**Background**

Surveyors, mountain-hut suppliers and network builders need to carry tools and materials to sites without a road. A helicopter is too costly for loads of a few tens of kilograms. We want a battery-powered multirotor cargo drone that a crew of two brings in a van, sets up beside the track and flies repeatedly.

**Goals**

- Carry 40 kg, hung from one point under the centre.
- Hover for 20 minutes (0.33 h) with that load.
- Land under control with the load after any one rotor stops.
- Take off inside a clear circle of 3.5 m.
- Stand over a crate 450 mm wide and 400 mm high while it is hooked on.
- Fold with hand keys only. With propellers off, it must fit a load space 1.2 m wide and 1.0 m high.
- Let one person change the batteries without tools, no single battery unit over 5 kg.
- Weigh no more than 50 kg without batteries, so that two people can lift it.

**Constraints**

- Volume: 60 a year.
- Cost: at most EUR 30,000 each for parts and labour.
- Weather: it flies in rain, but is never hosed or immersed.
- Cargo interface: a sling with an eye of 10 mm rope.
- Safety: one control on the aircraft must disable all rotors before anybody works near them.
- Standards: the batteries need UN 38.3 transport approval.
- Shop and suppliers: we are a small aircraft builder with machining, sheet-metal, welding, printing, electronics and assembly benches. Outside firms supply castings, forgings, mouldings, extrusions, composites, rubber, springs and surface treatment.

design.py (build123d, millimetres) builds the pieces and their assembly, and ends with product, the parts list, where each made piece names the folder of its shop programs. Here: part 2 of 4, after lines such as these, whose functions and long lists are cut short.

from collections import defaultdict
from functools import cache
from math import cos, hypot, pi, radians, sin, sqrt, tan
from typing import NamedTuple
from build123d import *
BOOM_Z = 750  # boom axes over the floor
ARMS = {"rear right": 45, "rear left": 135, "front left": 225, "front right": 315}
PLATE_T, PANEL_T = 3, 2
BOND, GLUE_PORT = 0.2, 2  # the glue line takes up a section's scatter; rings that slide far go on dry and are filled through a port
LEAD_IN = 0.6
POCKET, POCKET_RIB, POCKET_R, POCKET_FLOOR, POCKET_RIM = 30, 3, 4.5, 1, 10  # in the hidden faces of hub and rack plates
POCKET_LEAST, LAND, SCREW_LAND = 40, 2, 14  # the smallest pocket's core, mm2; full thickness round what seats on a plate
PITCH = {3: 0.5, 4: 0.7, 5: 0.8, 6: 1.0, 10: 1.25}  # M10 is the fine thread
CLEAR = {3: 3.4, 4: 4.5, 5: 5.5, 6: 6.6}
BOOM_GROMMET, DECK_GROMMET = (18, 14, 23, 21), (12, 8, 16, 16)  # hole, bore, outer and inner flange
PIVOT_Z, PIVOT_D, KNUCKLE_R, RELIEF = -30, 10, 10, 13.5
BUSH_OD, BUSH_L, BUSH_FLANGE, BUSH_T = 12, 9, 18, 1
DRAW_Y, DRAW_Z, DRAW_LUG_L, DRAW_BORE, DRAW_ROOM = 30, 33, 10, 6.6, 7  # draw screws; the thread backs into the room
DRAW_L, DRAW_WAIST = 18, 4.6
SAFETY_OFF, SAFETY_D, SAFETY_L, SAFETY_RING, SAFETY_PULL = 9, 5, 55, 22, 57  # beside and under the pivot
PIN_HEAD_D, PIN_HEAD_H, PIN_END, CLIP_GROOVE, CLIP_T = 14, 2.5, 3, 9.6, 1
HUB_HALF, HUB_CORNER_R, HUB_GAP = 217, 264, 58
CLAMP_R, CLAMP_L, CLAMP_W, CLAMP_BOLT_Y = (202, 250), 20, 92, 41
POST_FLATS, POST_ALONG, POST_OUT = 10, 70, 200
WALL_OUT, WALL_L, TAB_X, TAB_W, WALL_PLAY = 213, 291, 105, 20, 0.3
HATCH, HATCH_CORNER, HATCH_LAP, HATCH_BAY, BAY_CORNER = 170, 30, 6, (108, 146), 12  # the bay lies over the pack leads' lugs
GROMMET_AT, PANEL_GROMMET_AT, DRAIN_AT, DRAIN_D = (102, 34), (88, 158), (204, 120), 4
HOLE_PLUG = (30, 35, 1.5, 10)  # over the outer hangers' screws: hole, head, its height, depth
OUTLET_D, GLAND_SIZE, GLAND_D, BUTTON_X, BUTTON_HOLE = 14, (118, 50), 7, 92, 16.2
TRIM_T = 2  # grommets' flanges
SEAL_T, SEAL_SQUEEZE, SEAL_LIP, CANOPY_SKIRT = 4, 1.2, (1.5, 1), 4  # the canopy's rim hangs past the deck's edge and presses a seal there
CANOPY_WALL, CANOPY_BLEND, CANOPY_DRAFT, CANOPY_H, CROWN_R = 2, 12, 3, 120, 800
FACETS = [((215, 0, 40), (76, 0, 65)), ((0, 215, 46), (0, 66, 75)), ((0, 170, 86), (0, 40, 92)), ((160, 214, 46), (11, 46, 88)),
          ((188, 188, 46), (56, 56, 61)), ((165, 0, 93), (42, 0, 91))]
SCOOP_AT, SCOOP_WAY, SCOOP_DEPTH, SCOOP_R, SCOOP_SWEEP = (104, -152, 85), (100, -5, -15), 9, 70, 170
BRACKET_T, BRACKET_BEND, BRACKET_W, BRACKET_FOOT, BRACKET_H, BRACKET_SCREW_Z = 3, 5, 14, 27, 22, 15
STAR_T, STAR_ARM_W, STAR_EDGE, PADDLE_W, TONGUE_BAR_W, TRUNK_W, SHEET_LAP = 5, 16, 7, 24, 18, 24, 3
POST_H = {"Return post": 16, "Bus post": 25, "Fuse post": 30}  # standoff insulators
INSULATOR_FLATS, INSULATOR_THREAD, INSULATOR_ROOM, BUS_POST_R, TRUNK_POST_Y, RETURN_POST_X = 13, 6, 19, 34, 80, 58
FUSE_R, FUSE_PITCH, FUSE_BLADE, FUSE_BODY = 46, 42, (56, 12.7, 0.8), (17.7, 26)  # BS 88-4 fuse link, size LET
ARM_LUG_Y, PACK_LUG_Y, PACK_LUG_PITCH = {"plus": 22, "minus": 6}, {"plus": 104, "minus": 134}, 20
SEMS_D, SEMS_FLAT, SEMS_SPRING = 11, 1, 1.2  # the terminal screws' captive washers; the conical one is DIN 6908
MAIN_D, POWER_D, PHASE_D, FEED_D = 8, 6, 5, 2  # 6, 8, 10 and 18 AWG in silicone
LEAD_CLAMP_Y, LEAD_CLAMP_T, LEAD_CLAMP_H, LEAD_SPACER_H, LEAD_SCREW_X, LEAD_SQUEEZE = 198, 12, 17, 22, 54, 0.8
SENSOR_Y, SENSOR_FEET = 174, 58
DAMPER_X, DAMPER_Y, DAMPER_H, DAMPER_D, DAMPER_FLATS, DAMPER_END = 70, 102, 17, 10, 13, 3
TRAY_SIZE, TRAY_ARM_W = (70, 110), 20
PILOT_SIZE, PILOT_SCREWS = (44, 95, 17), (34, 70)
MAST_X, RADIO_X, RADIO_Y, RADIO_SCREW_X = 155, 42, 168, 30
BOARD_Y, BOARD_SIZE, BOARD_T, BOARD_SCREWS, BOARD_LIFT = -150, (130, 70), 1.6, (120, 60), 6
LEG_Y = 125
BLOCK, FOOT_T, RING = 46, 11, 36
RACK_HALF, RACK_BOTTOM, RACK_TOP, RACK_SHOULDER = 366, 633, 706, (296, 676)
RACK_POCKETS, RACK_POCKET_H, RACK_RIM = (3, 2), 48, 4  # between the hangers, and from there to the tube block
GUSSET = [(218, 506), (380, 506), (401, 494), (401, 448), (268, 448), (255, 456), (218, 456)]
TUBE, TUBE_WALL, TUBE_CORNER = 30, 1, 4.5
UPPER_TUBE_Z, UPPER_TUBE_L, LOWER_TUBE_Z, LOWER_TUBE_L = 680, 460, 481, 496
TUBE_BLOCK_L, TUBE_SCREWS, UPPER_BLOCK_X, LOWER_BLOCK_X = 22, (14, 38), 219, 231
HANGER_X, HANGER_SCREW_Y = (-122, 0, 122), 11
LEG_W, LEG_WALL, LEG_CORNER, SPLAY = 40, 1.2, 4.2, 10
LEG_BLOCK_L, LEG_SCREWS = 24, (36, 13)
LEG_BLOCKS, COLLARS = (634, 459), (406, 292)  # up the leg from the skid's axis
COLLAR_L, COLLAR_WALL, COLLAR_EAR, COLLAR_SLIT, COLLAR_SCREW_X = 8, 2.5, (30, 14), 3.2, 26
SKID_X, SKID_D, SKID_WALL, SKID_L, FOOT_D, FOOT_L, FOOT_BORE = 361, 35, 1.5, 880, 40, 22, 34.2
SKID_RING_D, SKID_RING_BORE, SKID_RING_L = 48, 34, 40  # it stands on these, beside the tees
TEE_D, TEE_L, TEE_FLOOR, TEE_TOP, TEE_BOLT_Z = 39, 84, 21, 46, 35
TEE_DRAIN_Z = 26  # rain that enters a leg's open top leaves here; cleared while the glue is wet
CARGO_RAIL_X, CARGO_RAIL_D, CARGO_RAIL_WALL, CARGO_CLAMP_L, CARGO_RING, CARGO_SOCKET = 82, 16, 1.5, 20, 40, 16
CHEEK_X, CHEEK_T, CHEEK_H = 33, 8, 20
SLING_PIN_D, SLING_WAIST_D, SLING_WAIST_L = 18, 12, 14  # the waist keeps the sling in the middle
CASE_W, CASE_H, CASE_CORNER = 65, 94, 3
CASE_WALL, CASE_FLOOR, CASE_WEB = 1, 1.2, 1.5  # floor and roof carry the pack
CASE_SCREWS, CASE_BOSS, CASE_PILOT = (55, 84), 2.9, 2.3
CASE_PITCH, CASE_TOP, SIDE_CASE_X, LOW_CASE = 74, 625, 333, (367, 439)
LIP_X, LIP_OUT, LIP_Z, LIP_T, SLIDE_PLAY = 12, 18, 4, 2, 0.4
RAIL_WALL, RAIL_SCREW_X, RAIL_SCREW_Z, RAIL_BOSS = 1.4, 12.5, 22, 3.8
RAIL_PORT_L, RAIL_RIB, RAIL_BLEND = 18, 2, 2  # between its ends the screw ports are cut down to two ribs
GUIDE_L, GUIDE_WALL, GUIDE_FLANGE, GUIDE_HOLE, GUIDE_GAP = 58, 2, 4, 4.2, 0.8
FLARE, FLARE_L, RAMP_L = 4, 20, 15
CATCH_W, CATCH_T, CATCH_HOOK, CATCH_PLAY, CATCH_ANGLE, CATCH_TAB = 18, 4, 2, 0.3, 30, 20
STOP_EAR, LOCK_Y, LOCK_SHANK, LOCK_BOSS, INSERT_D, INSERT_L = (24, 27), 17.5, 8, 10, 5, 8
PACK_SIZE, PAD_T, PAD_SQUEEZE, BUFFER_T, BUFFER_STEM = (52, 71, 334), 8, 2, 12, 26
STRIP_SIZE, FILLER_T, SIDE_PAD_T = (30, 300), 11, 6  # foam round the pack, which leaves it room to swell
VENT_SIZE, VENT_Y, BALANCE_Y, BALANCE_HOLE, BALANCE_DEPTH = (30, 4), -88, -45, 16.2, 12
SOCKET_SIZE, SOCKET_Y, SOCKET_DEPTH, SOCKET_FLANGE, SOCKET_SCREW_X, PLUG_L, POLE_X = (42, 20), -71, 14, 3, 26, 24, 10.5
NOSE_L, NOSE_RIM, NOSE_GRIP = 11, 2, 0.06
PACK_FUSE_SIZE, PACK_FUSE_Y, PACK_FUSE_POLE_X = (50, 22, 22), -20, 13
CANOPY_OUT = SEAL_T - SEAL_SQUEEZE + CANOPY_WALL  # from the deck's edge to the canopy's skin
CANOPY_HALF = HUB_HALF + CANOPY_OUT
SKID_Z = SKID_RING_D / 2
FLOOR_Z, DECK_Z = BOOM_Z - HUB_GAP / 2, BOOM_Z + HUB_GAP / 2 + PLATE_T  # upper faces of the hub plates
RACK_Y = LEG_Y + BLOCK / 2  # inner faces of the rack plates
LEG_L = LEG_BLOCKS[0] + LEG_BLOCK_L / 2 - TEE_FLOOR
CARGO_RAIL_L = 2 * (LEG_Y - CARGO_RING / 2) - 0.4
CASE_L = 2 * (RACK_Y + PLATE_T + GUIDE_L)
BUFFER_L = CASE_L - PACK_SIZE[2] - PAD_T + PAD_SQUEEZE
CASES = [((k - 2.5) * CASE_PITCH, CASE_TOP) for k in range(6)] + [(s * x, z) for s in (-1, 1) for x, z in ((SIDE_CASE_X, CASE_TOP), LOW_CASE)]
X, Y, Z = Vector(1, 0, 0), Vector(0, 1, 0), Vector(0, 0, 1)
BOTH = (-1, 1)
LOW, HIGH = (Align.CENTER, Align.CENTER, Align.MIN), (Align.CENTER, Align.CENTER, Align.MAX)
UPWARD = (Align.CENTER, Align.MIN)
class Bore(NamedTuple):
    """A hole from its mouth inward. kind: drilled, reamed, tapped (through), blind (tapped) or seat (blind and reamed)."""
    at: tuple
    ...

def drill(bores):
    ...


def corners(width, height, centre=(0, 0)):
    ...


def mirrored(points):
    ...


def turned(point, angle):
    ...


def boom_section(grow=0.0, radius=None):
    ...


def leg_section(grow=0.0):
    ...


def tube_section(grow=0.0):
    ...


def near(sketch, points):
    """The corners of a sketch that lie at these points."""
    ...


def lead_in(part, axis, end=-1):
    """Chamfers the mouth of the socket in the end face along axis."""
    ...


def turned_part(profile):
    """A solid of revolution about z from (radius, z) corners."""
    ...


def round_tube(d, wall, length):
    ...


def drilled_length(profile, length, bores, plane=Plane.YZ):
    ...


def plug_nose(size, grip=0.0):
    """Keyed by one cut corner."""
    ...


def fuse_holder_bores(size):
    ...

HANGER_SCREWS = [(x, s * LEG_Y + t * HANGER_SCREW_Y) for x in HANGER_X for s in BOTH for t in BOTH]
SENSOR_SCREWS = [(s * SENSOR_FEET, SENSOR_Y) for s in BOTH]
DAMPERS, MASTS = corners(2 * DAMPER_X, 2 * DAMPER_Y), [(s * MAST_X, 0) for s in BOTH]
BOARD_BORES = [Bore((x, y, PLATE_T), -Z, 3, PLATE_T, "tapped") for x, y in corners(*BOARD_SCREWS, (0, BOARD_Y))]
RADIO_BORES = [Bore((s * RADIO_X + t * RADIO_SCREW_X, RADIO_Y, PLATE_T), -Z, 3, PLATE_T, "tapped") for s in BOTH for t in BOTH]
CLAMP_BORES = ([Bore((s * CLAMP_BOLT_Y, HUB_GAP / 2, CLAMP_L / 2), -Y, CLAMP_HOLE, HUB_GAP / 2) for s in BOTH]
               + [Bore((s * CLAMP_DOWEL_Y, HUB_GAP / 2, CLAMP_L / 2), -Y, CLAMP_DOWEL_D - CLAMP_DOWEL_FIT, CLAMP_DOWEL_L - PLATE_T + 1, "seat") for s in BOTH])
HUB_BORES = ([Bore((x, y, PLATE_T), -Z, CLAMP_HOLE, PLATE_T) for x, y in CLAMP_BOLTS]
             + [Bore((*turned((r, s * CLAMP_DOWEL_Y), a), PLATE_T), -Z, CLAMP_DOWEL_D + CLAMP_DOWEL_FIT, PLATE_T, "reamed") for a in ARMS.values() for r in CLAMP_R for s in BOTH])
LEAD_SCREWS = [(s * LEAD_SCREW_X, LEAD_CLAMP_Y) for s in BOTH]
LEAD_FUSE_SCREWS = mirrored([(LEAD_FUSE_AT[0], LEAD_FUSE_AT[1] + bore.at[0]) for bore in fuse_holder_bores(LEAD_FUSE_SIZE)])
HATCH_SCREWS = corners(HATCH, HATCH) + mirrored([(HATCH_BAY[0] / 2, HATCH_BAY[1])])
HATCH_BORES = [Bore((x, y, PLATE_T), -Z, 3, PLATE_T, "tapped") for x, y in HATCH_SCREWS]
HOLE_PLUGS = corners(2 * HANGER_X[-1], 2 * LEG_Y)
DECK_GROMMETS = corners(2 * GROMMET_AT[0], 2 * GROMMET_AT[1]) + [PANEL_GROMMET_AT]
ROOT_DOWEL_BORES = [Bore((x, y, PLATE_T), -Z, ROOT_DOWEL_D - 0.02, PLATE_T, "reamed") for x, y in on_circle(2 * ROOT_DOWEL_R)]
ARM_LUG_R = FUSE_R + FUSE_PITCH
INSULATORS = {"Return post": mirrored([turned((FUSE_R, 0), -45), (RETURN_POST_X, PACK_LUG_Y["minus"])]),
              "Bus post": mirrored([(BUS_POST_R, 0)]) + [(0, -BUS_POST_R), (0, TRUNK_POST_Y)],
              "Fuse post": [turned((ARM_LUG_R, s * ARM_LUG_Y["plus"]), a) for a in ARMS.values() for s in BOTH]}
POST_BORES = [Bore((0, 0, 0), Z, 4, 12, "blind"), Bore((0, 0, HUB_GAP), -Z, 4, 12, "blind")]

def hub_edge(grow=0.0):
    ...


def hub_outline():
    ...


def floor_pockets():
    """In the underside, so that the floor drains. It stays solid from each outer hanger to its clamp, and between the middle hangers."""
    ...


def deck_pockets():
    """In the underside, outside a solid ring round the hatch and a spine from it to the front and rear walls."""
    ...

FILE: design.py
def make_bottom_plate():
    pockets = floor_pockets()
    with BuildPart() as plate:
        with BuildSketch():
            add(hub_outline())
            with Locations(*HANGER_SCREWS, *SENSOR_SCREWS, *LEAD_SCREWS):
                Circle(CLEAR[4] / 2, mode=Mode.SUBTRACT)
            with Locations(*[at for spots in INSULATORS.values() for at in spots]):
                Circle(CLEAR[5] / 2, mode=Mode.SUBTRACT)
            with GridLocations(2 * DRAIN_AT[0], 2 * DRAIN_AT[1], 2, 2):
                Circle(DRAIN_D / 2, mode=Mode.SUBTRACT)
        extrude(amount=PLATE_T)
        drill(HUB_BORES + ROOT_DOWEL_BORES)
        extrude(pockets, amount=PLATE_T - POCKET_FLOOR, dir=Z, mode=Mode.SUBTRACT)
    return plate.part


def make_top_plate():
    """A straight driver reaches every lug and fuse through the hatch."""
    pockets = deck_pockets()
    with BuildSketch() as hatch:
        RectangleRounded(HATCH, HATCH, HATCH_CORNER)
        Rectangle(*HATCH_BAY, align=UPWARD)
        fillet(near(hatch, mirrored([(HATCH_BAY[0] / 2, HATCH_BAY[1])])), BAY_CORNER)
    with BuildPart() as plate:
        with BuildSketch():
            add(hub_outline())
            add(hatch.sketch, mode=Mode.SUBTRACT)
            with Locations(*HOLE_PLUGS):
                Circle(HOLE_PLUG[0] / 2, mode=Mode.SUBTRACT)
            with Locations(*DECK_GROMMETS):
                Circle(DECK_GROMMET[0] / 2, mode=Mode.SUBTRACT)
            with Locations(*DAMPERS, *MASTS):
                Circle(CLEAR[4] / 2, mode=Mode.SUBTRACT)
            with Locations(*LEAD_FUSE_SCREWS):
                Circle(CLEAR[3] / 2, mode=Mode.SUBTRACT)
            with Locations(*LEAD_SCREWS):  # the lead clamp's screws come out through these
                Circle(4.5, mode=Mode.SUBTRACT)
        extrude(amount=PLATE_T)
        drill(HUB_BORES + BOARD_BORES + RADIO_BORES + HATCH_BORES)
        extrude(pockets, amount=PLATE_T - POCKET_FLOOR, dir=Z, mode=Mode.SUBTRACT)
    return plate.part


def make_hatch_cover():
    """Keeps dropped screws and tools off the distributor."""
    with BuildPart() as cover:
        with BuildSketch() as face:
            Rectangle(HATCH + 2 * HATCH_LAP, HATCH + 2 * HATCH_LAP)
            Rectangle(HATCH_BAY[0] + 2 * HATCH_LAP, HATCH_BAY[1] + HATCH_LAP, align=UPWARD)
            fillet(face.vertices(), HATCH_LAP)
            with Locations(*HATCH_SCREWS):
                Circle(CLEAR[3] / 2, mode=Mode.SUBTRACT)
        extrude(amount=PANEL_T)
    return cover.part


def make_boom_clamp():
    """Two halves meet round the boom's glue line, so that the bolts clamp solid metal."""
    with BuildPart() as clamp:
        with BuildSketch():
            RectangleRounded(CLAMP_W, HUB_GAP, 1)
            add(boom_section(BOND), mode=Mode.SUBTRACT)
            Rectangle(2 * CLAMP_W, HUB_GAP, align=(Align.CENTER, Align.MAX), mode=Mode.SUBTRACT)
        extrude(amount=CLAMP_L)
        drill(CLAMP_BORES)
    return clamp.part


def make_post():
    """Spaces the hub plates, and lifts the satellite receivers."""
    with BuildPart() as post:
        with BuildSketch():
            RegularPolygon(POST_FLATS / 2, 6, major_radius=False)
        extrude(amount=HUB_GAP)
        drill(POST_BORES)
    return post.part


def make_hub_wall():
    with BuildPart() as wall:
        with BuildSketch():
            Rectangle(WALL_L, HUB_GAP - WALL_PLAY)
            with GridLocations(2 * TAB_X, 0, 2, 1):
                Rectangle(TAB_W, HUB_GAP + 2 * (PLATE_T - WALL_PLAY))
        extrude(amount=PANEL_T)
    return wall.part


def outlets():
    """Where the pack leads pass the rear wall, from its middle."""
    return [(x, LEAD_Z[pole] - BOOM_Z) for pole, row in PACK_LEADS.items() for x in row]


def make_rear_wall():
    with BuildPart() as wall:
        add(make_hub_wall())
        with BuildSketch():
            with Locations(*outlets()):
                Circle(OUTLET_D / 2)
            with Locations((BUTTON_X, 0)):
                Circle(BUTTON_HOLE / 2)
        extrude(amount=PANEL_T, mode=Mode.SUBTRACT)
    return wall.part


def make_outlet_gland():
    """A rubber sheet on the rear wall; each hole closes tight round one lead."""
    with BuildPart() as gland:
        with BuildSketch():
            RectangleRounded(*GLAND_SIZE, OUTLET_D / 2)
            with Locations(*outlets()):
                Circle(GLAND_D / 2, mode=Mode.SUBTRACT)
        extrude(amount=PANEL_T)
    return gland.part


def make_deck_seal():
    """Drawn free; its lip hooks over the deck's edge, and its bevel leads the canopy on."""
    with BuildPart() as seal:
        extrude(Plane.XY.offset(-PLATE_T) * hub_edge(SEAL_T), amount=PLATE_T + SEAL_LIP[1], dir=Z)
        chamfer(seal.edges().group_by(Axis.Z)[-1], SEAL_SQUEEZE + LEAD_IN / 2)
        extrude(hub_edge(), amount=PLATE_T, dir=-Z, mode=Mode.SUBTRACT)
        extrude(hub_edge(-SEAL_LIP[0]), amount=SEAL_LIP[1], dir=Z, mode=Mode.SUBTRACT)
    return seal.part


CANOPY_LEAN = tan(radians(CANOPY_DRAFT))
CANOPY_BORES = [Bore((s * (CANOPY_HALF - BRACKET_SCREW_Z * CANOPY_LEAN), t * POST_ALONG, BRACKET_SCREW_Z), Vector(-s, 0, -CANOPY_LEAN).normalized(), CLEAR[3], CANOPY_WALL + 1)
                for s in BOTH for t in BOTH]


def canopy_body(inset, skirt):
    """The canopy as a solid, inset from its outer skin, down to skirt under the deck's face."""
    start = skirt + 2 * CANOPY_BLEND
    grow = CANOPY_OUT + start * CANOPY_LEAN - CANOPY_BLEND
    with BuildPart() as core:
        with BuildSketch(Plane.XY.offset(-start)):
            Rectangle(2 * (HUB_HALF + grow), 2 * (HUB_HALF + grow))
            Rectangle(2 * (HUB_CORNER_R + grow), 2 * (HUB_CORNER_R + grow), rotation=45, mode=Mode.INTERSECT)
        extrude(amount=CANOPY_H + start, taper=CANOPY_DRAFT)
        with Locations((0, 0, CANOPY_H - CROWN_R)):
            Sphere(CROWN_R - CANOPY_BLEND, rotation=(0, 90, 0), mode=Mode.INTERSECT)
        for at, out in FACETS:
            for s, t in [(s, t) for s in (BOTH if at[0] else [1]) for t in (BOTH if at[1] else [1])]:
                facet = Plane((s * at[0], t * at[1], at[2]), z_dir=(s * out[0], t * out[1], out[2]))
                split(bisect_by=facet.offset(-CANOPY_BLEND), keep=Keep.BOTTOM)
    with BuildPart() as scoop:
        with BuildSketch():
            with Locations((0, SCOOP_R - SCOOP_SWEEP)):
                Circle(SCOOP_SWEEP + inset)
            Rectangle(4 * SCOOP_R, 2 * SCOOP_R, align=UPWARD, mode=Mode.INTERSECT)
        revolve(axis=Axis.X)
    rounded = offset(core.part, CANOPY_BLEND - inset, kind=Kind.ARC)
    brow = FACETS[3][1]
    with BuildPart() as body:
        add(rounded)
        split(bisect_by=Plane.XY.offset(-skirt))
        for s in BOTH:
            out, way = Vector(s * brow[0], -brow[1], brow[2]).normalized(), Vector(s * SCOOP_WAY[0], *SCOOP_WAY[1:])
            centre = Vector(s * SCOOP_AT[0], *SCOOP_AT[1:]) + out * (SCOOP_R - SCOOP_DEPTH)
            with Locations(Plane(centre, x_dir=way - out * way.dot(out), z_dir=out)):
                add(scoop.part, mode=Mode.SUBTRACT)
    return body.part


def make_canopy():
    outer, inner = canopy_body(0, CANOPY_SKIRT), canopy_body(CANOPY_WALL, CANOPY_SKIRT + 1)
    with BuildPart() as canopy:
        add(outer)
        add(inner, mode=Mode.SUBTRACT)
        drill(CANOPY_BORES)
    return canopy.part


BRACKET_X = CANOPY_HALF - CANOPY_WALL - POST_OUT  # from the foot's screw to the canopy's inside
BRACKET_BORE = Bore((BRACKET_X - (BRACKET_SCREW_Z - CANOPY_WALL * CANOPY_LEAN) * CANOPY_LEAN, 0, BRACKET_SCREW_Z - CANOPY_WALL * CANOPY_LEAN),
                    Vector(-1, 0, -CANOPY_LEAN).normalized(), 3, BRACKET_T, "tapped")


def make_canopy_bracket():
    inside = (BRACKET_X - BRACKET_T * (CANOPY_LEAN + hypot(1, CANOPY_LEAN)), BRACKET_T)
    top = Vector(BRACKET_X - BRACKET_H * CANOPY_LEAN, BRACKET_H)
    with BuildPart() as bracket:
        with BuildSketch(Plane.XZ) as side:
            Polygon((BRACKET_X - BRACKET_FOOT, 0), (BRACKET_X, 0), top, top + Vector(-1, -CANOPY_LEAN).normalized() * BRACKET_T, inside, (BRACKET_X - BRACKET_FOOT, BRACKET_T), align=None)
            fillet(near(side, [(BRACKET_X, 0)]), BRACKET_BEND + BRACKET_T)
            fillet(near(side, [inside]), BRACKET_BEND)
        extrude(amount=BRACKET_W / 2, both=True)
        drill([Bore((0, 0, 0), Z, CLEAR[4], BRACKET_T), BRACKET_BORE])
    return bracket.part


# ================================================================ Power and control
class Lug(NamedTuple):
    """A bare ring terminal; reach: from its screw to the end of its barrel."""
    mm2: float
    screw: int
    width: float
    palm: float
    reach: float
    barrel: float
    grams: float


LUGS = {"Main lug": Lug(16, 5, 12, 2, 24, 7.5, 5), "Power lug": Lug(10, 5, 11, 2, 20.5, 6.8, 3.6), "Board lug": Lug(1, 5, 9, 0.8, 13, 3.2, 0.7)}
PACK_LEADS = {pole: [(k + s / 4) * PACK_LUG_PITCH for k in range(-2, 3)] for pole, s in (("minus", 1), ("plus", -1))}  # a driver passes between the plus leads to the minus screws
STAR_POSTS = {"minus": "Return post", "plus": "Bus post"}
STAR_Z = {pole: FLOOR_Z + POST_H[post] + STAR_T for pole, post in STAR_POSTS.items()}  # upper faces
STAR_TAPS = {pole: [(x, PACK_LUG_Y[pole]) for x in PACK_LEADS[pole]] + [turned((r, s * ARM_LUG_Y[pole]), a) for a in ARMS.values() for s in BOTH]
             for pole, r in (("minus", ARM_LUG_R), ("plus", FUSE_R))}
STAR_BORES = {pole: [Bore((*at, STAR_T), -Z, 5, STAR_T, "tapped") for at in spots] for pole, spots in STAR_TAPS.items()}
ARM_LUG_Z = {"minus": STAR_Z["minus"], "plus": STAR_Z["plus"] + FUSE_BLADE[2]}
LEAD_Z = {"minus": FLOOR_Z + LEAD_CLAMP_H, "plus": FLOOR_Z + LEAD_CLAMP_H + LEAD_SPACER_H}  # where the pack leads leave the hub


def bus_outline(grow=0.0):
    """A cross whose heads each take two branch fuses, and a bar at the rear for the pack leads."""
    across, along = turned((FUSE_R, ARM_LUG_Y["plus"]), 45)
    with BuildSketch() as outline:
        with PolarLocations(0, 4):
            Rectangle(STAR_ARM_W + 2 * grow, along, align=UPWARD)
        with PolarLocations(along, 4):
            SlotCenterToCenter(2 * across, 2 * (STAR_EDGE + grow), rotation=90)
        add(band(TRUNK_W / 2 + grow, -STAR_ARM_W / 2 - grow, PACK_LUG_Y["plus"]))
        with Locations((0, PACK_LUG_Y["plus"])):
            RectangleRounded(2 * (STAR_EDGE + grow - PACK_LEADS["plus"][0]), TONGUE_BAR_W + 2 * grow, 4 + grow)
    return outline.sketch


def star(pole, outline):
    with BuildPart() as plate:
        with BuildSketch():
            add(outline)
            with Locations(*INSULATORS[STAR_POSTS[pole]]):
                Circle(CLEAR[5] / 2, mode=Mode.SUBTRACT)
        extrude(amount=STAR_T)
        drill(STAR_BORES[pole])
    return plate.part


def make_bus_star():
    """The plus pole of the distributor."""
    return star("plus", bus_outline())


def make_return_star():
    """The minus pole. Its paddles and its rear bar reach out from under the plus pole, so that a driver meets every lug from above."""
    with BuildSketch() as outline:
        for angle in (45, 135):
            Rectangle(2 * ARM_LUG_R, STAR_ARM_W, rotation=angle)
        with PolarLocations(ARM_LUG_R, 4, start_angle=45):
            RectangleRounded(2 * STAR_EDGE, PADDLE_W, 3)
        with Locations((0, PACK_LUG_Y["minus"])):
            Rectangle(TRUNK_W, PACK_LUG_Y["minus"] - STAR_ARM_W / 2, align=(Align.CENTER, Align.MAX))
            RectangleRounded(2 * (RETURN_POST_X + STAR_EDGE), TONGUE_BAR_W, 4)
        with Locations((0, TRUNK_POST_Y)):
            Circle((INSULATOR_ROOM + TRUNK_W) / 2)
            Circle(INSULATOR_ROOM / 2, mode=Mode.SUBTRACT)
    return star("minus", outline.sketch)


def make_bus_sheet():
    """Lies between the poles, wider all round than the upper one."""
    with BuildPart() as sheet:
        with BuildSketch():
            add(bus_outline(SHEET_LAP))
            with Locations(*INSULATORS["Bus post"]):
                Circle(INSULATOR_FLATS / sqrt(3) + 0.3, mode=Mode.SUBTRACT)
        extrude(amount=PANEL_T)
    return sheet.part


def insulator_bores(height):
    return [Bore((0, 0, z), way, 5, INSULATOR_THREAD, "tapped") for z, way in ((0, Z), (height, -Z))]


def make_insulator(height):
    with BuildPart() as post:
        with BuildSketch():
            RegularPolygon(INSULATOR_FLATS / 2, 6, major_radius=False)
        extrude(amount=height)
        drill(insulator_bores(height))
    return post.part


def make_branch_fuse():
    """A sand-filled ceramic barrel between two cranked tags."""
    (over_all, width, thick), (d, length) = FUSE_BLADE, FUSE_BODY
    with BuildPart() as fuse:
        with BuildSketch():
            RectangleRounded(over_all, width, 3)
            Rectangle(length - 2 * thick, width, mode=Mode.SUBTRACT)
            with GridLocations(FUSE_PITCH, 0, 2, 1):
                Circle(CLEAR[5] / 2, mode=Mode.SUBTRACT)
        extrude(amount=thick)
        with GridLocations(length - thick, 0, 2, 1):
            Box(thick, width, d / 2, align=LOW)
        with Locations((0, 0, thick + d / 2)):
            Cylinder(d / 2, length, rotation=(0, 90, 0))
    return fuse.part


def lead_bar_bores(height):
    return [Bore((x, height, LEAD_CLAMP_T / 2), -Y, CLEAR[4], height) for x, _ in LEAD_SCREWS]


def lead_bar(height, edges):
    """A bar of the strain relief. Its notches are shallower than half a lead, so that each pair squeezes one."""
    with BuildPart() as bar:
        with BuildSketch():
            Rectangle(2 * (LEAD_SCREW_X + 7), height, align=UPWARD)
            with Locations(*[(x, height / 2 + s * (height + LEAD_SQUEEZE) / 2) for pole, s in edges.items() for x in PACK_LEADS[pole]]):
                Circle(MAIN_D / 2, mode=Mode.SUBTRACT)
        extrude(amount=LEAD_CLAMP_T)
        drill(lead_bar_bores(height))
    return bar.part


def make_lead_clamp():
    return lead_bar(LEAD_CLAMP_H, {"minus": 1})


def make_lead_spacer():
    return lead_bar(LEAD_SPACER_H, {"minus": -1, "plus": 1})


def make_avionics_tray():
    """Of steel for its weight: with the autopilot it swings on its mounts at 14 Hz, and the rotors hover at 34 to 43."""
    with BuildPart() as tray:
        with BuildSketch():
            Rectangle(*TRAY_SIZE)
            for x, y in DAMPERS[:2]:
                SlotCenterPoint((0, 0), (x, y), TRAY_ARM_W)
            with Locations(*DAMPERS):
                Circle(CLEAR[4] / 2, mode=Mode.SUBTRACT)
            with Locations(*corners(*PILOT_SCREWS)):
                Circle(CLEAR[3] / 2, mode=Mode.SUBTRACT)
        extrude(amount=PANEL_T)
    return tray.part


def make_control_board():
    """Two separate 5.3 V supplies, each with a divider that reads the bus, and the eight throttle lines, which the arming button can short."""
    with BuildPart() as board:
        with BuildSketch():
            Rectangle(*BOARD_SIZE)
            with Locations(*corners(*BOARD_SCREWS)):
                Circle(1.6, mode=Mode.SUBTRACT)
        extrude(amount=BOARD_T)
    return board.part


PILOT_BORES = [Bore((x, y, 0), Z, 3, 6, "tapped") for x, y in corners(*PILOT_SCREWS)]
SENSOR_BORES = [Bore((s * SENSOR_FEET, 0, 0), Z, 4, 10, "tapped") for s in BOTH]
DAMPER_STUD = 10


def make_autopilot():
    with BuildPart() as pilot:
        Box(*PILOT_SIZE, align=LOW)
        with Locations((0, 0, PILOT_SIZE[2])):
            Box(38, 38, 22, align=LOW)  # the inertial units
        fillet(pilot.edges().filter_by(Axis.Z), 3)
        drill(PILOT_BORES)
    return pilot.part


def make_satellite_receiver():
    return turned_part([(0, -8), (2, -8), (2, 0), (30, 0), (30, 11), (24, 16), (0, 17)])


def make_radio():
    with BuildPart() as radio:
        Box(2 * RADIO_SCREW_X - 10, 30, 14, align=LOW)
        with BuildSketch():
            RectangleRounded(2 * RADIO_SCREW_X + 10, 12, 3)
            with GridLocations(2 * RADIO_SCREW_X, 0, 2, 1):
                Circle(CLEAR[3] / 2, mode=Mode.SUBTRACT)
        extrude(amount=2)
        with Locations((0, 6, 14)):
            Cone(4.5, 3, 48, align=LOW)  # aerial
    return radio.part


def make_current_sensor():
    """The plus leads pass through its window, the minus leads between its feet."""
    window = LEAD_Z["plus"] - FLOOR_Z
    with BuildPart() as sensor:
        with BuildSketch(Plane.XZ):
            Rectangle(2 * SENSOR_FEET + 12, window + 12, align=UPWARD)
            Rectangle(2 * SENSOR_FEET - 14, window - 11, align=UPWARD, mode=Mode.SUBTRACT)
            with Locations((0, window)):
                SlotOverall(2 * SENSOR_FEET - 14, 10, mode=Mode.SUBTRACT)
        extrude(amount=8, both=True)
        drill(SENSOR_BORES)
    return sensor.part


def make_lug(size):
    with BuildPart() as lug:
        with BuildSketch():
            Circle(size.width / 2)
            Rectangle(0.7 * size.reach, size.barrel - 1, align=(Align.MIN, Align.CENTER))
            Circle(size.screw / 2 + 0.2, mode=Mode.SUBTRACT)
        extrude(amount=size.palm)
        with Locations((size.reach, 0, size.barrel / 2)):
            Cylinder(size.barrel / 2, size.reach / 2, rotation=(0, 90, 0), align=HIGH)
    return lug.part


def make_fuse_holder(size):
    with BuildPart() as holder:
        Box(*size, align=LOW)
        chamfer(holder.faces().sort_by(Axis.Z)[-1].edges(), 1.5)  # the lid
        drill(fuse_holder_bores(size))
    return holder.part

def make_tray_damper():
    with BuildPart() as damper:
        Cylinder(DAMPER_D / 2, DAMPER_H, align=LOW)
        with BuildSketch(Plane.XY, Plane.XY.offset(DAMPER_H - DAMPER_END)):  # a spanner holds each stud here
            RegularPolygon(DAMPER_FLATS / 2, 6, major_radius=False)
        extrude(amount=DAMPER_END)
        with Locations((0, 0, DAMPER_H / 2)):
            Cylinder(2, DAMPER_H + 2 * DAMPER_STUD)
    return damper.part


def make_arming_button():
    with BuildPart() as button:
        add(turned_part([(0, -26), (7, -26), (7, -15), (8, -15), (8, 0), (9, 0), (9, 1.2), (8.2, 2), (6, 2), (6, 2.3), (0, 2.3)]))
        with Locations((0, 0, -26)), GridLocations(4, 5, 3, 2):
            Box(0.5, 2.8, 7, align=HIGH)
    return button.part


def make_hole_plug():
    """Its fingers spring out behind the deck."""
    hole, head, high, deep = HOLE_PLUG
    r = hole / 2
    with BuildPart() as plug:
        add(turned_part([(0, high), (head / 2 - 1, high), (head / 2, 0), (r - 0.05, 0), (r - 0.05, -PLATE_T), (r + 0.4, -PLATE_T - 0.5), (r - 0.5, -deep), (r - 1.4, -deep),
                         (r - 1.4, 0), (0, 0)]))
        with PolarLocations(r, 6):
            Box(r / 2, 2.6, deep, align=HIGH, mode=Mode.SUBTRACT)
    return plug.part


def make_grommet(size, wall):
    hole, bore, outer, inner = (d / 2 for d in size)
    return turned_part([(bore, TRIM_T), (outer, TRIM_T), (outer, 0), (hole, 0), (hole, -wall), (inner, -wall), (inner, -wall - TRIM_T), (bore, -wall - TRIM_T)])


# ================================================================ Rack
# Tube blocks lie with z along the cross tube and -x toward the rack plate.
TUBE_BLOCK_BORES = [Bore((-BLOCK / 2, y, z), X, 3, 8, "blind") for z, y in corners(*TUBE_SCREWS)]
HANGER_TOP = FLOOR_Z - PLATE_T - UPPER_TUBE_Z
HANGER_LOCK = Bore((-BLOCK / 2, 0, 0), X, 5, (BLOCK - TUBE) / 2, "tapped")
HANGER_PORT = Bore((RING / 2, 0, 0), -X, GLUE_PORT, (RING - TUBE) / 2)
HANGER_BORES = TUBE_BLOCK_BORES + [HANGER_LOCK, HANGER_PORT] + [Bore((s * HANGER_SCREW_Y, HANGER_TOP, 0), -Y, 4, 11, "blind") for s in BOTH]
UPPER_TUBE_BORES = [Bore((-TUBE / 2, 0, x + UPPER_TUBE_L / 2), X, CLEAR[5], TUBE_WALL) for x in HANGER_X]
LOWER_TUBE_BORES = [Bore((-TUBE / 2, 0, s * CARGO_RAIL_X + LOWER_TUBE_L / 2), X, CLEAR[4], TUBE_WALL) for s in BOTH]
CARGO_LOCK = Bore((-CARGO_RING / 2, 0, 0), X, 4, (CARGO_RING - TUBE) / 2, "tapped")
CARGO_PORT = Bore((0, CARGO_RING / 2, 0), -Y, GLUE_PORT, (CARGO_RING - TUBE) / 2)
CARGO_SEAT = Bore((CARGO_RING / 2 + CARGO_SOCKET, 0, 0), -X, CARGO_RAIL_D + 2 * BOND, CARGO_SOCKET)
SLING_PIN_BORES = [Bore((0, 0, s * CHEEK_X), -s * Z, 6, 14, "blind") for s in BOTH]


def on_leg(across, up):
    """(x, z) of a point on the right-hand legs, measured across and up the leg from the skid's axis."""
    x, z = turned((across, up), SPLAY)
    return SKID_X + x, SKID_Z + z


def leg_screws(station):
    return [on_leg(across, up) for across, up in corners(*LEG_SCREWS, (0, station))]


RACK_M3 = [p for x in (*HANGER_X, -UPPER_BLOCK_X, UPPER_BLOCK_X) for p in corners(*TUBE_SCREWS, (x, UPPER_TUBE_Z))]
RACK_M4 = mirrored(leg_screws(LEG_BLOCKS[0])) + [(x + s * RAIL_SCREW_X, z + RAIL_SCREW_Z) for x, z in CASES if z == CASE_TOP for s in BOTH]


def rack_pockets():
    """In the inner face, over the rails and between the blocks; toward the legs the plate stays solid."""
    blocks = (*HANGER_X[1:], UPPER_BLOCK_X)
    with BuildSketch() as pockets:
        for left, right, count in zip(blocks, blocks[1:], RACK_POCKETS):
            pitch = (right - left - TUBE_BLOCK_L - 2 * LAND + POCKET_RIB) / count
            with Locations(*mirrored([((left + right) / 2, RACK_TOP - RACK_RIM - RACK_POCKET_H / 2 - UPPER_TUBE_Z)])), GridLocations(pitch, 0, count, 1):
                RectangleRounded(pitch - POCKET_RIB, RACK_POCKET_H, POCKET_R)
    return pockets.sketch


def make_rack_plate():
    pockets = rack_pockets()
    with BuildPart() as plate:
        with BuildSketch() as face:
            with Locations((0, -UPPER_TUBE_Z)):
                side = [(RACK_HALF, RACK_BOTTOM), (RACK_HALF, RACK_SHOULDER[1]), (RACK_SHOULDER[0], RACK_TOP)]
                Polygon(*side, *[(-x, z) for x, z in side[::-1]], align=None)
            fillet(face.vertices(), 4)
            for points, size in ((RACK_M3, 3), (RACK_M4, 4), ([(x, UPPER_TUBE_Z) for x in HANGER_X], 5)):
                with Locations(*[(x, z - UPPER_TUBE_Z) for x, z in points]):
                    Circle(CLEAR[size] / 2, mode=Mode.SUBTRACT)
        extrude(amount=PLATE_T)
        extrude(pockets, amount=PLATE_T - POCKET_FLOOR, dir=Z, mode=Mode.SUBTRACT)
    return plate.part


def make_gusset():
    rail = [(LOW_CASE[0] + s * RAIL_SCREW_X, LOW_CASE[1] + RAIL_SCREW_Z) for s in BOTH]
    with BuildPart() as gusset:
        with BuildSketch() as face:
            Polygon(*[(x - LOWER_BLOCK_X, z - LOWER_TUBE_Z) for x, z in GUSSET[::-1]], align=None)
            fillet(face.vertices(), 4)
            with Locations(*corners(*TUBE_SCREWS)):
                Circle(CLEAR[3] / 2, mode=Mode.SUBTRACT)
            with Locations(*[(x - LOWER_BLOCK_X, z - LOWER_TUBE_Z) for x, z in rail + leg_screws(LEG_BLOCKS[1])]):
                Circle(CLEAR[4] / 2, mode=Mode.SUBTRACT)
        extrude(amount=PLATE_T)
    return gusset.part


def tube_profile():
    with BuildSketch() as profile:
        add(tube_section())
        add(tube_section(-TUBE_WALL), mode=Mode.SUBTRACT)
    return profile.sketch


def make_upper_tube():
    return drilled_length(tube_profile(), UPPER_TUBE_L, UPPER_TUBE_BORES, Plane.XY)


def make_lower_tube():
    return drilled_length(tube_profile(), LOWER_TUBE_L, LOWER_TUBE_BORES, Plane.XY)


def tube_holder(outline, hollows, length, bores):
    """A block round the cross tube; hollows are the inside corners of its outline."""
    with BuildPart() as block:
        with BuildSketch() as face:
            Polygon(*outline, align=None)
            fillet(near(face, [p for p in outline if p not in hollows]), 0.5)
            fillet(near(face, hollows), 4.2)
            add(tube_section(BOND), mode=Mode.SUBTRACT)
        extrude(amount=length / 2, both=True)
        lead_in(block, Axis.Z)
        drill(bores)
    return block.part


def make_tube_block():
    foot, edge, ring = FOOT_T - BLOCK / 2, BLOCK / 2, RING / 2
    half = [(ring, ring), (foot, ring), (foot, edge), (-edge, edge)]
    return tube_holder(half + [(x, -y) for x, y in half[::-1]], [(foot, ring), (foot, -ring)], TUBE_BLOCK_L, TUBE_BLOCK_BORES)


def make_hanger():
    foot, edge, ring = FOOT_T - BLOCK / 2, BLOCK / 2, RING / 2
    outline = [(ring, HANGER_TOP), (-ring, HANGER_TOP), (-ring, edge + 3), (-edge, edge + 3), (-edge, -edge), (foot, -edge), (foot, -ring), (ring, -ring)]
    return tube_holder(outline, [(-ring, edge + 3), (foot, -ring)], TUBE_BLOCK_L, HANGER_BORES)


def make_cargo_clamp():
    ring, neck = CARGO_RING / 2, CARGO_CLAMP_L / 2
    half = [(ring + CARGO_SOCKET, neck), (ring, neck), (ring, ring), (-ring, ring)]
    return tube_holder(half + [(x, -y) for x, y in half[::-1]], [(ring, neck), (ring, -neck)], CARGO_CLAMP_L, [CARGO_LOCK, CARGO_PORT, CARGO_SEAT])


def make_cargo_rail():
    return round_tube(CARGO_RAIL_D, CARGO_RAIL_WALL, CARGO_RAIL_L)


def make_cargo_cheek():
    with BuildPart() as cheek:
        with BuildSketch() as face:
            Rectangle(2 * LEG_Y, CHEEK_H)
            with GridLocations(2 * LEG_Y, 0, 2, 1):
                Rectangle(CARGO_RING + 2, CARGO_RING + 2)
            fillet(face.vertices(), 4)
            with GridLocations(2 * LEG_Y, 0, 2, 1):
                add(tube_section(BOND), mode=Mode.SUBTRACT)
            Circle(CLEAR[6] / 2, mode=Mode.SUBTRACT)
        extrude(amount=CHEEK_T)
    return cheek.part


def make_sling_pin():
    with BuildPart() as pin:
        Cylinder(SLING_PIN_D / 2, 2 * CHEEK_X)
        with BuildSketch(Plane.XZ), Locations((SLING_PIN_D / 2, 0)):
            SlotOverall(SLING_WAIST_L, SLING_PIN_D - SLING_WAIST_D, rotation=90)
        revolve(axis=Axis.Z, mode=Mode.SUBTRACT)
        drill(SLING_PIN_BORES)
    return pin.part


# ================================================================ Legs and skids; z runs up the leg, +x outward
LEG_BLOCK_SCREWS = [Bore((x, -BLOCK / 2, z), Y, 4, 8.1, "blind") for x, z in corners(*LEG_SCREWS)]
LEG_BLOCK_LOCK = Bore((0, BLOCK / 2, 0), -Y, 4, (BLOCK - LEG_W) / 2, "tapped")  # its screw finds a hole in the leg
LEG_BLOCK_BORES = LEG_BLOCK_SCREWS + [LEG_BLOCK_LOCK] + [Bore((s * BLOCK / 2, 0, 0), -s * X, GLUE_PORT, (BLOCK - LEG_W) / 2) for s in BOTH]
TEE_HOLES = [(TEE_BOLT_Z, CLEAR[4]), (TEE_DRAIN_Z, DRAIN_D)]  # through both flanks of tee and leg
LEG_BORES = ([Bore((s * LEG_W / 2, 0, z - TEE_FLOOR), -s * X, d, LEG_WALL) for z, d in TEE_HOLES for s in BOTH]
             + [Bore((0, LEG_W / 2, station - TEE_FLOOR), -Y, 4.2, LEG_WALL) for station in LEG_BLOCKS])
TEE_BORES = [Bore((s * BLOCK / 2, 0, z), -s * X, d, (BLOCK - LEG_W) / 2) for z, d in TEE_HOLES for s in BOTH]
COLLAR_JAW = (COLLAR_EAR[1] - COLLAR_SLIT) / 2
COLLAR_BORES = [Bore((COLLAR_SCREW_X, -COLLAR_EAR[1] / 2, 0), Y, CLEAR[3], COLLAR_JAW), Bore((COLLAR_SCREW_X, COLLAR_EAR[1] / 2, 0), -Y, 3, COLLAR_JAW, "tapped")]


def leg_profile():
    with BuildSketch() as profile:
        add(leg_section())
        add(leg_section(-LEG_WALL), mode=Mode.SUBTRACT)
    return profile.sketch


def make_leg():
    return drilled_length(leg_profile(), LEG_L, LEG_BORES, Plane.XY)


def make_leg_block():
    with BuildPart() as block:
        with BuildSketch():
            RectangleRounded(BLOCK, BLOCK, 1)
            add(leg_section(BOND), mode=Mode.SUBTRACT)
        extrude(amount=LEG_BLOCK_L / 2, both=True)
        lead_in(block, Axis.Z)
        drill(LEG_BLOCK_BORES)
    return block.part


def make_leg_collar():
    with BuildPart() as collar:
        with BuildSketch() as face:
            add(leg_section(COLLAR_WALL))
            Rectangle(*COLLAR_EAR, align=(Align.MIN, Align.CENTER))
            add(leg_section(), mode=Mode.SUBTRACT)
            Rectangle(LEG_W, COLLAR_SLIT, align=(Align.MIN, Align.CENTER), mode=Mode.SUBTRACT)
        extrude(amount=COLLAR_L / 2, both=True)
        drill(COLLAR_BORES)
    return collar.part


def make_skid_tee():
    with BuildPart() as tee:
        with BuildSketch(Plane.XZ):
            Polygon((-TEE_D / 2, 0), (TEE_D / 2, 0), (BLOCK / 2, TEE_FLOOR), (-BLOCK / 2, TEE_FLOOR), align=None)
        extrude(amount=BLOCK / 2, both=True)
        Cylinder(TEE_D / 2, TEE_L, rotation=(90, 0, 0))
        with BuildSketch(Plane.XY.offset(TEE_FLOOR)):
            add(leg_section((BLOCK - LEG_W) / 2))
            add(leg_section(BOND), mode=Mode.SUBTRACT)
        extrude(amount=TEE_TOP - TEE_FLOOR)
        lead_in(tee, Axis.Z)
        Cylinder(SKID_D / 2 + BOND, TEE_L, rotation=(90, 0, 0), mode=Mode.SUBTRACT)
        drill(TEE_BORES)
    return tee.part


def make_skid():
    return round_tube(SKID_D, SKID_WALL, SKID_L)


def make_skid_ring():
    """Drawn free; it is stretched onto the skid."""
    return round_tube(SKID_RING_D, (SKID_RING_D - SKID_RING_BORE) / 2, SKID_RING_L)


def make_skid_foot():
    with BuildPart() as foot:
        with Locations((0, 0, 4)):
            Cylinder(FOOT_D / 2, FOOT_L, align=HIGH)
        fillet(foot.edges().sort_by(Axis.Z)[-1], 3)
        Cylinder(FOOT_BORE / 2, FOOT_L, align=HIGH, mode=Mode.SUBTRACT)
    return foot.part


# ================================================================ Battery cassettes; y up from the case's top face, z toward the front
CASE_MID = (0, -CASE_H / 2)
RAIL_BORES = [Bore((s * RAIL_SCREW_X, RAIL_SCREW_Z, z), way, 4, 14, "tapped") for s in BOTH for z, way in ((0, Z), (2 * RACK_Y, -Z))]
SOCKET_BORES = [Bore((s * SOCKET_SCREW_X, SOCKET_Y, 0), Z, 3, PLATE_T, "tapped") for s in BOTH]
LOCK_BORE = Bore((0, LOCK_Y, 0), Z, LOCK_SHANK, PLATE_T, "reamed")
SLOT_X, SLOT_TOP = LIP_OUT + SLIDE_PLAY, LIP_Z + LIP_T + SLIDE_PLAY
PACK_FUSE_SCREWS = [(bore.at[0], PACK_FUSE_Y) for bore in fuse_holder_bores(PACK_FUSE_SIZE)]


def case_profile():
    with BuildSketch() as room:
        with Locations(CASE_MID):
            RectangleRounded(CASE_W - 2 * CASE_WALL, CASE_H - 2 * CASE_FLOOR, CASE_CORNER - CASE_WALL)
        with Locations(*corners(*CASE_SCREWS, CASE_MID)):
            Circle(CASE_BOSS, mode=Mode.SUBTRACT)
        for x, y in corners(CASE_W, CASE_H):  # each screw port stands on a web from its corner
            with Locations(Pos(*CASE_MID) * Pos(x, y)):
                Rectangle(sqrt(2) * (CASE_W - CASE_SCREWS[0]), CASE_WEB, rotation=45 if x * y > 0 else -45, mode=Mode.SUBTRACT)
    with BuildSketch() as profile:
        with Locations(CASE_MID):
            RectangleRounded(CASE_W, CASE_H, CASE_CORNER)
        add(room.sketch, mode=Mode.SUBTRACT)
        with Locations(*corners(*CASE_SCREWS, CASE_MID)):
            Circle(CASE_PILOT / 2, mode=Mode.SUBTRACT)
        lip = [(LIP_X, 0), (LIP_X + LIP_T, 0), (LIP_X + LIP_T, LIP_Z), (LIP_OUT, LIP_Z), (LIP_OUT, LIP_Z + LIP_T), (LIP_X, LIP_Z + LIP_T)]
        Polygon(*lip, align=None)
        Polygon(*[(-x, y) for x, y in lip[::-1]], align=None)
    return profile.sketch


def make_cassette_case():
    return drilled_length(case_profile(), CASE_L, [], Plane.XY)


def band(half_width, low, high):
    with BuildSketch() as section, Locations((0, low)):
        Rectangle(2 * half_width, high - low, align=UPWARD)
    return section.sketch


def slide_section():
    """The room in which the case's lips slide."""
    return band(SLOT_X, LIP_Z, SLOT_TOP) + band(LIP_X + LIP_T + SLIDE_PLAY, 0, LIP_Z)


def rail_profile():
    """A channel whose lips carry the case, under two screw ports."""
    with BuildSketch() as profile:
        with Locations((0, LIP_Z - RAIL_WALL)):
            RectangleRounded(2 * (SLOT_X + RAIL_WALL), SLOT_TOP - LIP_Z + 2 * RAIL_WALL, 1, align=UPWARD)
        add(slide_section(), mode=Mode.SUBTRACT)
        with Locations(*[(s * RAIL_SCREW_X, SLOT_TOP) for s in BOTH]):
            Rectangle(RAIL_WALL, RAIL_SCREW_Z - SLOT_TOP, align=UPWARD)
        with Locations(*[(s * RAIL_SCREW_X, RAIL_SCREW_Z) for s in BOTH]):
            Circle(RAIL_BOSS)
            Circle((4 - PITCH[4]) / 2, mode=Mode.SUBTRACT)
    return profile.sketch


RAIL_RIB_TOP = SLOT_TOP + RAIL_WALL + RAIL_RIB


def make_cassette_rail():
    with BuildPart() as rail:
        add(drilled_length(rail_profile(), 2 * RACK_Y, RAIL_BORES, Plane.XY))
        with BuildSketch(Plane.ZY), Locations((RACK_Y, RAIL_RIB_TOP)):
            RectangleRounded(2 * (RACK_Y - RAIL_PORT_L), RAIL_SCREW_Z, RAIL_BLEND, align=UPWARD)
        extrude(amount=SLOT_X, both=True, mode=Mode.SUBTRACT)
    return rail.part


GUIDE_MOUTH = -PLATE_T - GUIDE_L  # from the rail's rear end


def make_cassette_guide():
    """Leads a cassette into its rail: a funnel centres the lips, and ramps lift them. The cassette's ear stops on the boss, and the catch drops behind it."""
    throat, side, top = GUIDE_MOUTH + FLARE_L, SLOT_X + GUIDE_WALL, SLOT_TOP + GUIDE_WALL
    under, hook = STOP_EAR[1] + CATCH_PLAY, Vector(GUIDE_MOUTH - PLATE_T - CATCH_PLAY, STOP_EAR[1] - CATCH_HOOK)
    slope, back = Vector(-1, 0).rotate(Axis.Z, -CATCH_ANGLE), under + CATCH_T
    tab = hook - X + slope * CATCH_TAB
    tip = tab + slope.rotate(Axis.Z, -90) * (CATCH_T - 1)
    beside = Plane((0, 0, 0), x_dir=Z, z_dir=-X)
    with BuildPart() as guide:
        extrude(band(side, GUIDE_GAP, SLOT_TOP + RAIL_WALL), amount=PLATE_T, dir=-Z)  # under the rack plate
        extrude(Plane.XY.offset(throat) * band(side, GUIDE_GAP, top), amount=GUIDE_L - FLARE_L, dir=Z)
        loft([Plane.XY.offset(z) * band(side + grow, GUIDE_GAP + grow, top + grow) for z, grow in ((throat, 0), (GUIDE_MOUTH, FLARE))])
        with BuildSketch(Plane.XY.offset(-PLATE_T)) as flange:
            add(band(side, top, back))
            fillet(flange.vertices().group_by(Axis.Y)[-1], 5)
            with Locations(*mirrored([(RAIL_SCREW_X, RAIL_SCREW_Z)])):
                Circle(GUIDE_HOLE / 2, mode=Mode.SUBTRACT)
        extrude(amount=-GUIDE_FLANGE)
        extrude(Plane.XY.offset(GUIDE_MOUTH) * band(GUIDE_WALL, top, LOCK_Y), amount=GUIDE_L, dir=Z)  # rib
        with Locations((0, LOCK_Y, GUIDE_MOUTH)):
            Cylinder(LOCK_BOSS / 2, INSERT_L + 2 * GUIDE_WALL, align=LOW)
            Cylinder(INSERT_D / 2, INSERT_L + GUIDE_WALL, align=LOW, mode=Mode.SUBTRACT)
        with BuildSketch(beside):
            Polygon((-PLATE_T, under), (-PLATE_T, back), tip - slope * ((tip.Y - back) / slope.Y), tip, tab, hook - X, hook, (hook.X, under), align=None)
        extrude(amount=CATCH_W / 2, both=True)
        extrude(slide_section(), amount=-GUIDE_MOUTH, dir=-Z, mode=Mode.SUBTRACT)
        loft([Plane.XY.offset(z) * band(SLOT_X + grow, 0, SLOT_TOP + grow) for z, grow in ((throat, 0), (GUIDE_MOUTH, FLARE))], mode=Mode.SUBTRACT)
        with BuildSketch(beside):  # ramps
            Polygon((throat, 2 * GUIDE_GAP), (throat + RAMP_L, LIP_Z), (throat, LIP_Z), align=None)
        extrude(amount=SLOT_X, both=True, mode=Mode.SUBTRACT)
    return guide.part


def cover_outline():
    with BuildSketch() as outline:
        with Locations(CASE_MID):
            RectangleRounded(CASE_W, CASE_H, CASE_CORNER)
        with Locations(*corners(*CASE_SCREWS, CASE_MID)):
            Circle(1.6, mode=Mode.SUBTRACT)
    return outline.sketch


def make_front_cover():
    with BuildPart() as cover:
        extrude(cover_outline(), amount=PANEL_T)
    return cover.part


def make_rear_cover():
    """Carries the sockets and the fuse. The guide's catch holds its ear, and a captive thumb screw draws the ear tight."""
    with BuildPart() as cover:
        with BuildSketch() as face:
            add(cover_outline())
            add(band(STOP_EAR[0] / 2, 0, STOP_EAR[1]))
            fillet(near(face, mirrored([(STOP_EAR[0] / 2, y) for y in (0, STOP_EAR[1])])), 2)
            with Locations((0, BALANCE_Y)):
                Circle(BALANCE_HOLE / 2, mode=Mode.SUBTRACT)
            with Locations(*PACK_FUSE_SCREWS):
                Circle(CLEAR[3] / 2, mode=Mode.SUBTRACT)
            with Locations((0, SOCKET_Y)):
                RectangleRounded(SOCKET_SIZE[0] + SLIDE_PLAY, SOCKET_SIZE[1] + SLIDE_PLAY, 2, mode=Mode.SUBTRACT)
            with Locations((0, VENT_Y)):  # lets out warm air, gas and water
                SlotOverall(*VENT_SIZE, mode=Mode.SUBTRACT)
        extrude(amount=PLATE_T)
        drill(SOCKET_BORES + [LOCK_BORE])
    return cover.part


def make_end_pad():
    """Drawn free; the front cover squeezes it against the pack."""
    with BuildPart() as pad:
        Box(*PACK_SIZE[:2], PAD_T, align=LOW)
    return pad.part


def make_pack_buffer():
    """Stands at the side of the wiring; its stem passes between fuse and socket."""
    with BuildPart() as buffer:
        with BuildSketch():
            Rectangle(BUFFER_STEM, BUFFER_L, align=UPWARD)
            add(band(PACK_SIZE[1] / 2, PACK_FUSE_SIZE[2] + 2, BUFFER_L))
        extrude(amount=BUFFER_T)
    return buffer.part


def make_flight_pack():
    with BuildPart() as pack:
        Box(*PACK_SIZE)
    return pack.part


def foam_strip(thickness):
    with BuildPart() as strip:
        Box(*STRIP_SIZE, thickness, align=LOW)
    return strip.part


def make_pack_filler():
    return foam_strip(FILLER_T)


def make_side_pad():
    return foam_strip(SIDE_PAD_T)


def make_balance_socket():
    """GX16 shell; the panel's back lies on z = 0."""
    return turned_part([(0, -BALANCE_DEPTH), (5, -BALANCE_DEPTH), (5, -7.5), (8, -7.5), (8, -2.5), (9.5, -2.5), (9.5, 0), (8, 0), (8, 11.5), (6.6, 11.5), (6.6, 8), (0, 8)])


def make_pack_socket():
    with BuildPart() as socket:
        with BuildSketch():
            RectangleRounded(2 * SOCKET_SCREW_X + 9, SOCKET_SIZE[1] + 4, 4)
            with GridLocations(2 * SOCKET_SCREW_X, 0, 2, 1):
                Circle(CLEAR[3] / 2, mode=Mode.SUBTRACT)
        extrude(amount=SOCKET_FLANGE)
        with BuildSketch():
            RectangleRounded(*SOCKET_SIZE, 2)
        extrude(amount=-SOCKET_DEPTH)
        extrude(Plane.XY.offset(SOCKET_FLANGE) * plug_nose(SOCKET_SIZE), amount=NOSE_L + 1, dir=-Z, mode=Mode.SUBTRACT)
    return socket.part


# ================================================================ Standard parts
HEADS = {"ISO7380": {3: (5.7, 1.65, 2), 4: (7.6, 2.2, 2.5), 5: (9.5, 2.75, 3), 6: (10.5, 3.3, 4)},
         "ISO4762": {3: (5.5, 3, 2.5), 4: (7, 4, 3), 5: (8.5, 5, 4), 6: (10, 6, 5)},
         "ISO10642": {5: (11.2, 3.1, 3)}}  # head diameter, head height, key


def make_screw(standard, d, length):
    across, high, key = HEADS[standard][d]
    r, tip = across / 2, [(0, -length), (0.38 * d, -length), (d / 2, 0.12 * d - length)]
    head = {"ISO7380": [(d / 2, 0), (r, 0), (r, 0.15 * high), (0.8 * r, 0.65 * high), (0.45 * r, high), (0, high)],
            "ISO4762": [(d / 2, 0), (r, 0), (r, 0.9 * high), (0.9 * r, high), (0, high)],
            "ISO10642": [(d / 2, -high), (r, 0), (0, 0)]}[standard]
    with BuildPart() as screw:
        add(turned_part(tip + head))
        with BuildSketch(Plane.XY.offset(head[-1][1])):
            RegularPolygon(key / 2, 6, major_radius=False)
        extrude(amount=-0.55 * high, mode=Mode.SUBTRACT)
    return screw.part


def make_nut(d, flats, height, collar=0):
    with BuildPart() as nut:
        with BuildSketch():
            RegularPolygon(flats / 2, 6, major_radius=False)
        extrude(amount=height)
        if collar:
            Cylinder(0.46 * flats, collar, align=LOW)
        Hole(d / 2)
    return nut.part


def make_cover_screw():
    return turned_part([(0, -13), (0.3, -13), (1.45, -10.7), (1.45, 0), (2.75, 0), (2.75, 1.4), (1.8, 2.4), (0, 2.4)])


THUMB_TIP = PLATE_T + INSERT_L - 1


def make_thumb_screw():
    """Drawn done up, as one with the collar that keeps it in the ear"""
    shank = LOCK_SHANK / 2
    return turned_part([(0, -THUMB_TIP), (1.6, -THUMB_TIP), (2, 0.4 - THUMB_TIP), (2, 0.2 - PLATE_T), (shank, 0.2 - PLATE_T), (shank, 0), (5.3, 0), (5.3, 3),
                        (6.5, 3), (6.5, 11), (6, 11.5), (0, 11.5)])


def make_draw_screw():
    with BuildPart() as screw:
        add(make_screw("ISO4762", 6, DRAW_L))
        with BuildSketch():
            Circle(6 / 2)
            Circle(DRAW_WAIST / 2, mode=Mode.SUBTRACT)
        extrude(amount=DRAW_ROOM - DRAW_L, mode=Mode.SUBTRACT)
    return screw.part


def make_terminal_screw(length):
    """The flat washer bears on z = 0; the spring washer is drawn pressed flat"""
    stack = SEMS_FLAT + SEMS_SPRING
    with BuildPart() as screw:
        with Locations((0, 0, stack)):
            add(make_screw("ISO7380", 5, length))
        Cylinder(SEMS_D / 2, stack, align=LOW)
    return screw.part


def make_insert(d, thread, length):
    return turned_part([(thread / 2, 0), (thread / 2, -length), (d / 2, -length), (d / 2, 0)])


def make_dowel(d, length):
    r, end = d / 2, d / 10
    return turned_part([(0, 0), (r - end, 0), (r, end), (r, length - end), (r - end, length), (0, length)])


def make_safety_pin():
    """The sprung ball near its tip is left undrawn"""
    r = SAFETY_D / 2
    with BuildPart() as pin:
        add(turned_part([(0, -SAFETY_L), (r - 0.75, -SAFETY_L), (r, 0.75 - SAFETY_L), (r, 0), (4, 0), (4, 2), (r, 2), (r, 10), (0, 10)]))
        with Locations((0, 0, 6.5 + SAFETY_RING / 2)):
            Torus(SAFETY_RING / 2 - 0.75, 0.75, rotation=(90, 0, 0))
    return pin.part


def make_pivot_bush():
    r, seat = PIVOT_D / 2, BUSH_OD / 2
    return turned_part([(r, BUSH_T - BUSH_L), (seat - 0.2, BUSH_T - BUSH_L), (seat, BUSH_T - BUSH_L + LEAD_IN), (seat, 0), (BUSH_FLANGE / 2, 0), (BUSH_FLANGE / 2, BUSH_T), (r, BUSH_T)])


def make_circlip():
    with BuildPart() as clip:
        with BuildSketch():
            Circle(CLIP_GROOVE / 2 + 1.6)
            with Locations((0, -6)):
                RectangleRounded(8.4, 4, 1)
                Rectangle(2.4, 6, mode=Mode.SUBTRACT)
            Circle(CLIP_GROOVE / 2, mode=Mode.SUBTRACT)
        extrude(amount=CLIP_T)
    return clip.part


def make_board_spacer():
    return round_tube(6, 1.4, BOARD_LIFT)


# ================================================================ Assembly, in the order of building
# Every screw that stays in carries a dry locking patch; lock nuts have a nylon insert.
# The glue is a structural epoxy; on dowels a retaining compound, on foam and rubber a contact adhesive, round the hub's walls a sealant that can be cut.
places, bodies, joins, order = defaultdict(list), defaultdict(list), [], []


def heading(place, way=Z):
    """A direction of a placed frame, in the product's frame."""
    return [round(v, 6) for v in (place * Pos(way)).position - place.position]


def point(place, at=(0, 0, 0)):
    return [round(v, 3) for v in (place * Pos(Vector(at))).position]


class Bench:
    """Puts copies down in its own frame and notes the steps. A named bench is a group that is built aside."""

    def __init__(self, name=None, frame=Location(), body="frame", steps=None):
        self.name, self.frame, self.body = name, frame, body
        self.steps = steps if steps is not None else [] if name else order

    def at(self, frame, body=None):
        return Bench(self.name, self.frame * frame, body or self.body, self.steps)

    def copy(self, piece, place=Location(), body=None):
        places[piece].append(self.frame * place)
        bodies[body or self.body].append(name := f"{piece}-{len(places[piece])}")
        return name

    def step(self, names, way=None, travel=0):
        self.steps.append({"put": names, **({"from": heading(self.frame, way), "travel": travel} if way else {})})
        return names

    def put(self, piece, place=Location(), way=None, travel=0):
        return self.step([self.copy(piece, place)], way, travel)[0]

    def put_all(self, piece, spots, way, travel):
        return self.step([self.copy(piece, place) for place in spots], way, travel)

    def fit(self, piece, seats, travel=None):
        """Screws, nuts and pins, each along its own axis."""
        ways = defaultdict(list)
        for seat in seats:
            ways[tuple(heading(seat))].append(seat)
        travel = travel or float(piece.rpartition("x")[2]) + 1
        return [name for way, some in ways.items() for name in self.put_all(piece, some, Vector(way), travel)]

    def take(self, group, way, travel):
        order.append({"group": group.name, "steps": group.steps})
        self.step(["@" + group.name], way, travel)


def join(how, one, *others):
    joins.extend([one, other, how] for other in others)


def facing(at, way):
    return Plane(Vector(at), z_dir=way).location


def from_above(points, z):
    return [Pos(x, y, z) for x, y in points]


def from_below(points, z):
    return [facing((x, y, z), -Z) for x, y in points]


def arm_frame(arm):
    return Pos(0, 0, BOOM_Z) * Rot(0, 0, ARMS[arm])


def hand(arm):
    """1 where the upper rotor turns anticlockwise from above, else -1."""
    return 1 if ARMS[arm] % 180 == 45 else -1


def draw_screws(arm):
    return [f"{arm} draw screw {number}" for number in (1, 2)]


ACROSS = Plane.YZ.location  # stands a flat piece across the boom
ENDS = {"front": Location(), "rear": Rot(0, 0, 180)}
ON_TUBE = Pos(0, -LEG_Y, 0) * ACROSS  # z along the front cross tube, -x toward the front
ROTORS = [(arm, level) for arm in ARMS for level in ("upper", "lower")]
named = {}  # copies that joints, stops and drives refer to


def bolt_lugs(bench, piece, spots, screw, path=None):
    bench.steps.append({"put": [bench.copy(piece, spot) for spot in spots], "path": path or [[0, 0, 10]]})
    bench.fit(screw, [spot * Pos(0, 0, LUGS[piece].palm) for spot in spots])


def feed_lug(pole, s):
    """On a post's screw, for the left or the right control supply; x runs along its barrel."""
    x, y = INSULATORS[STAR_POSTS[pole]][s > 0]
    return Plane((x, y, STAR_Z[pole]), x_dir=(x, y, 0), z_dir=Z).location
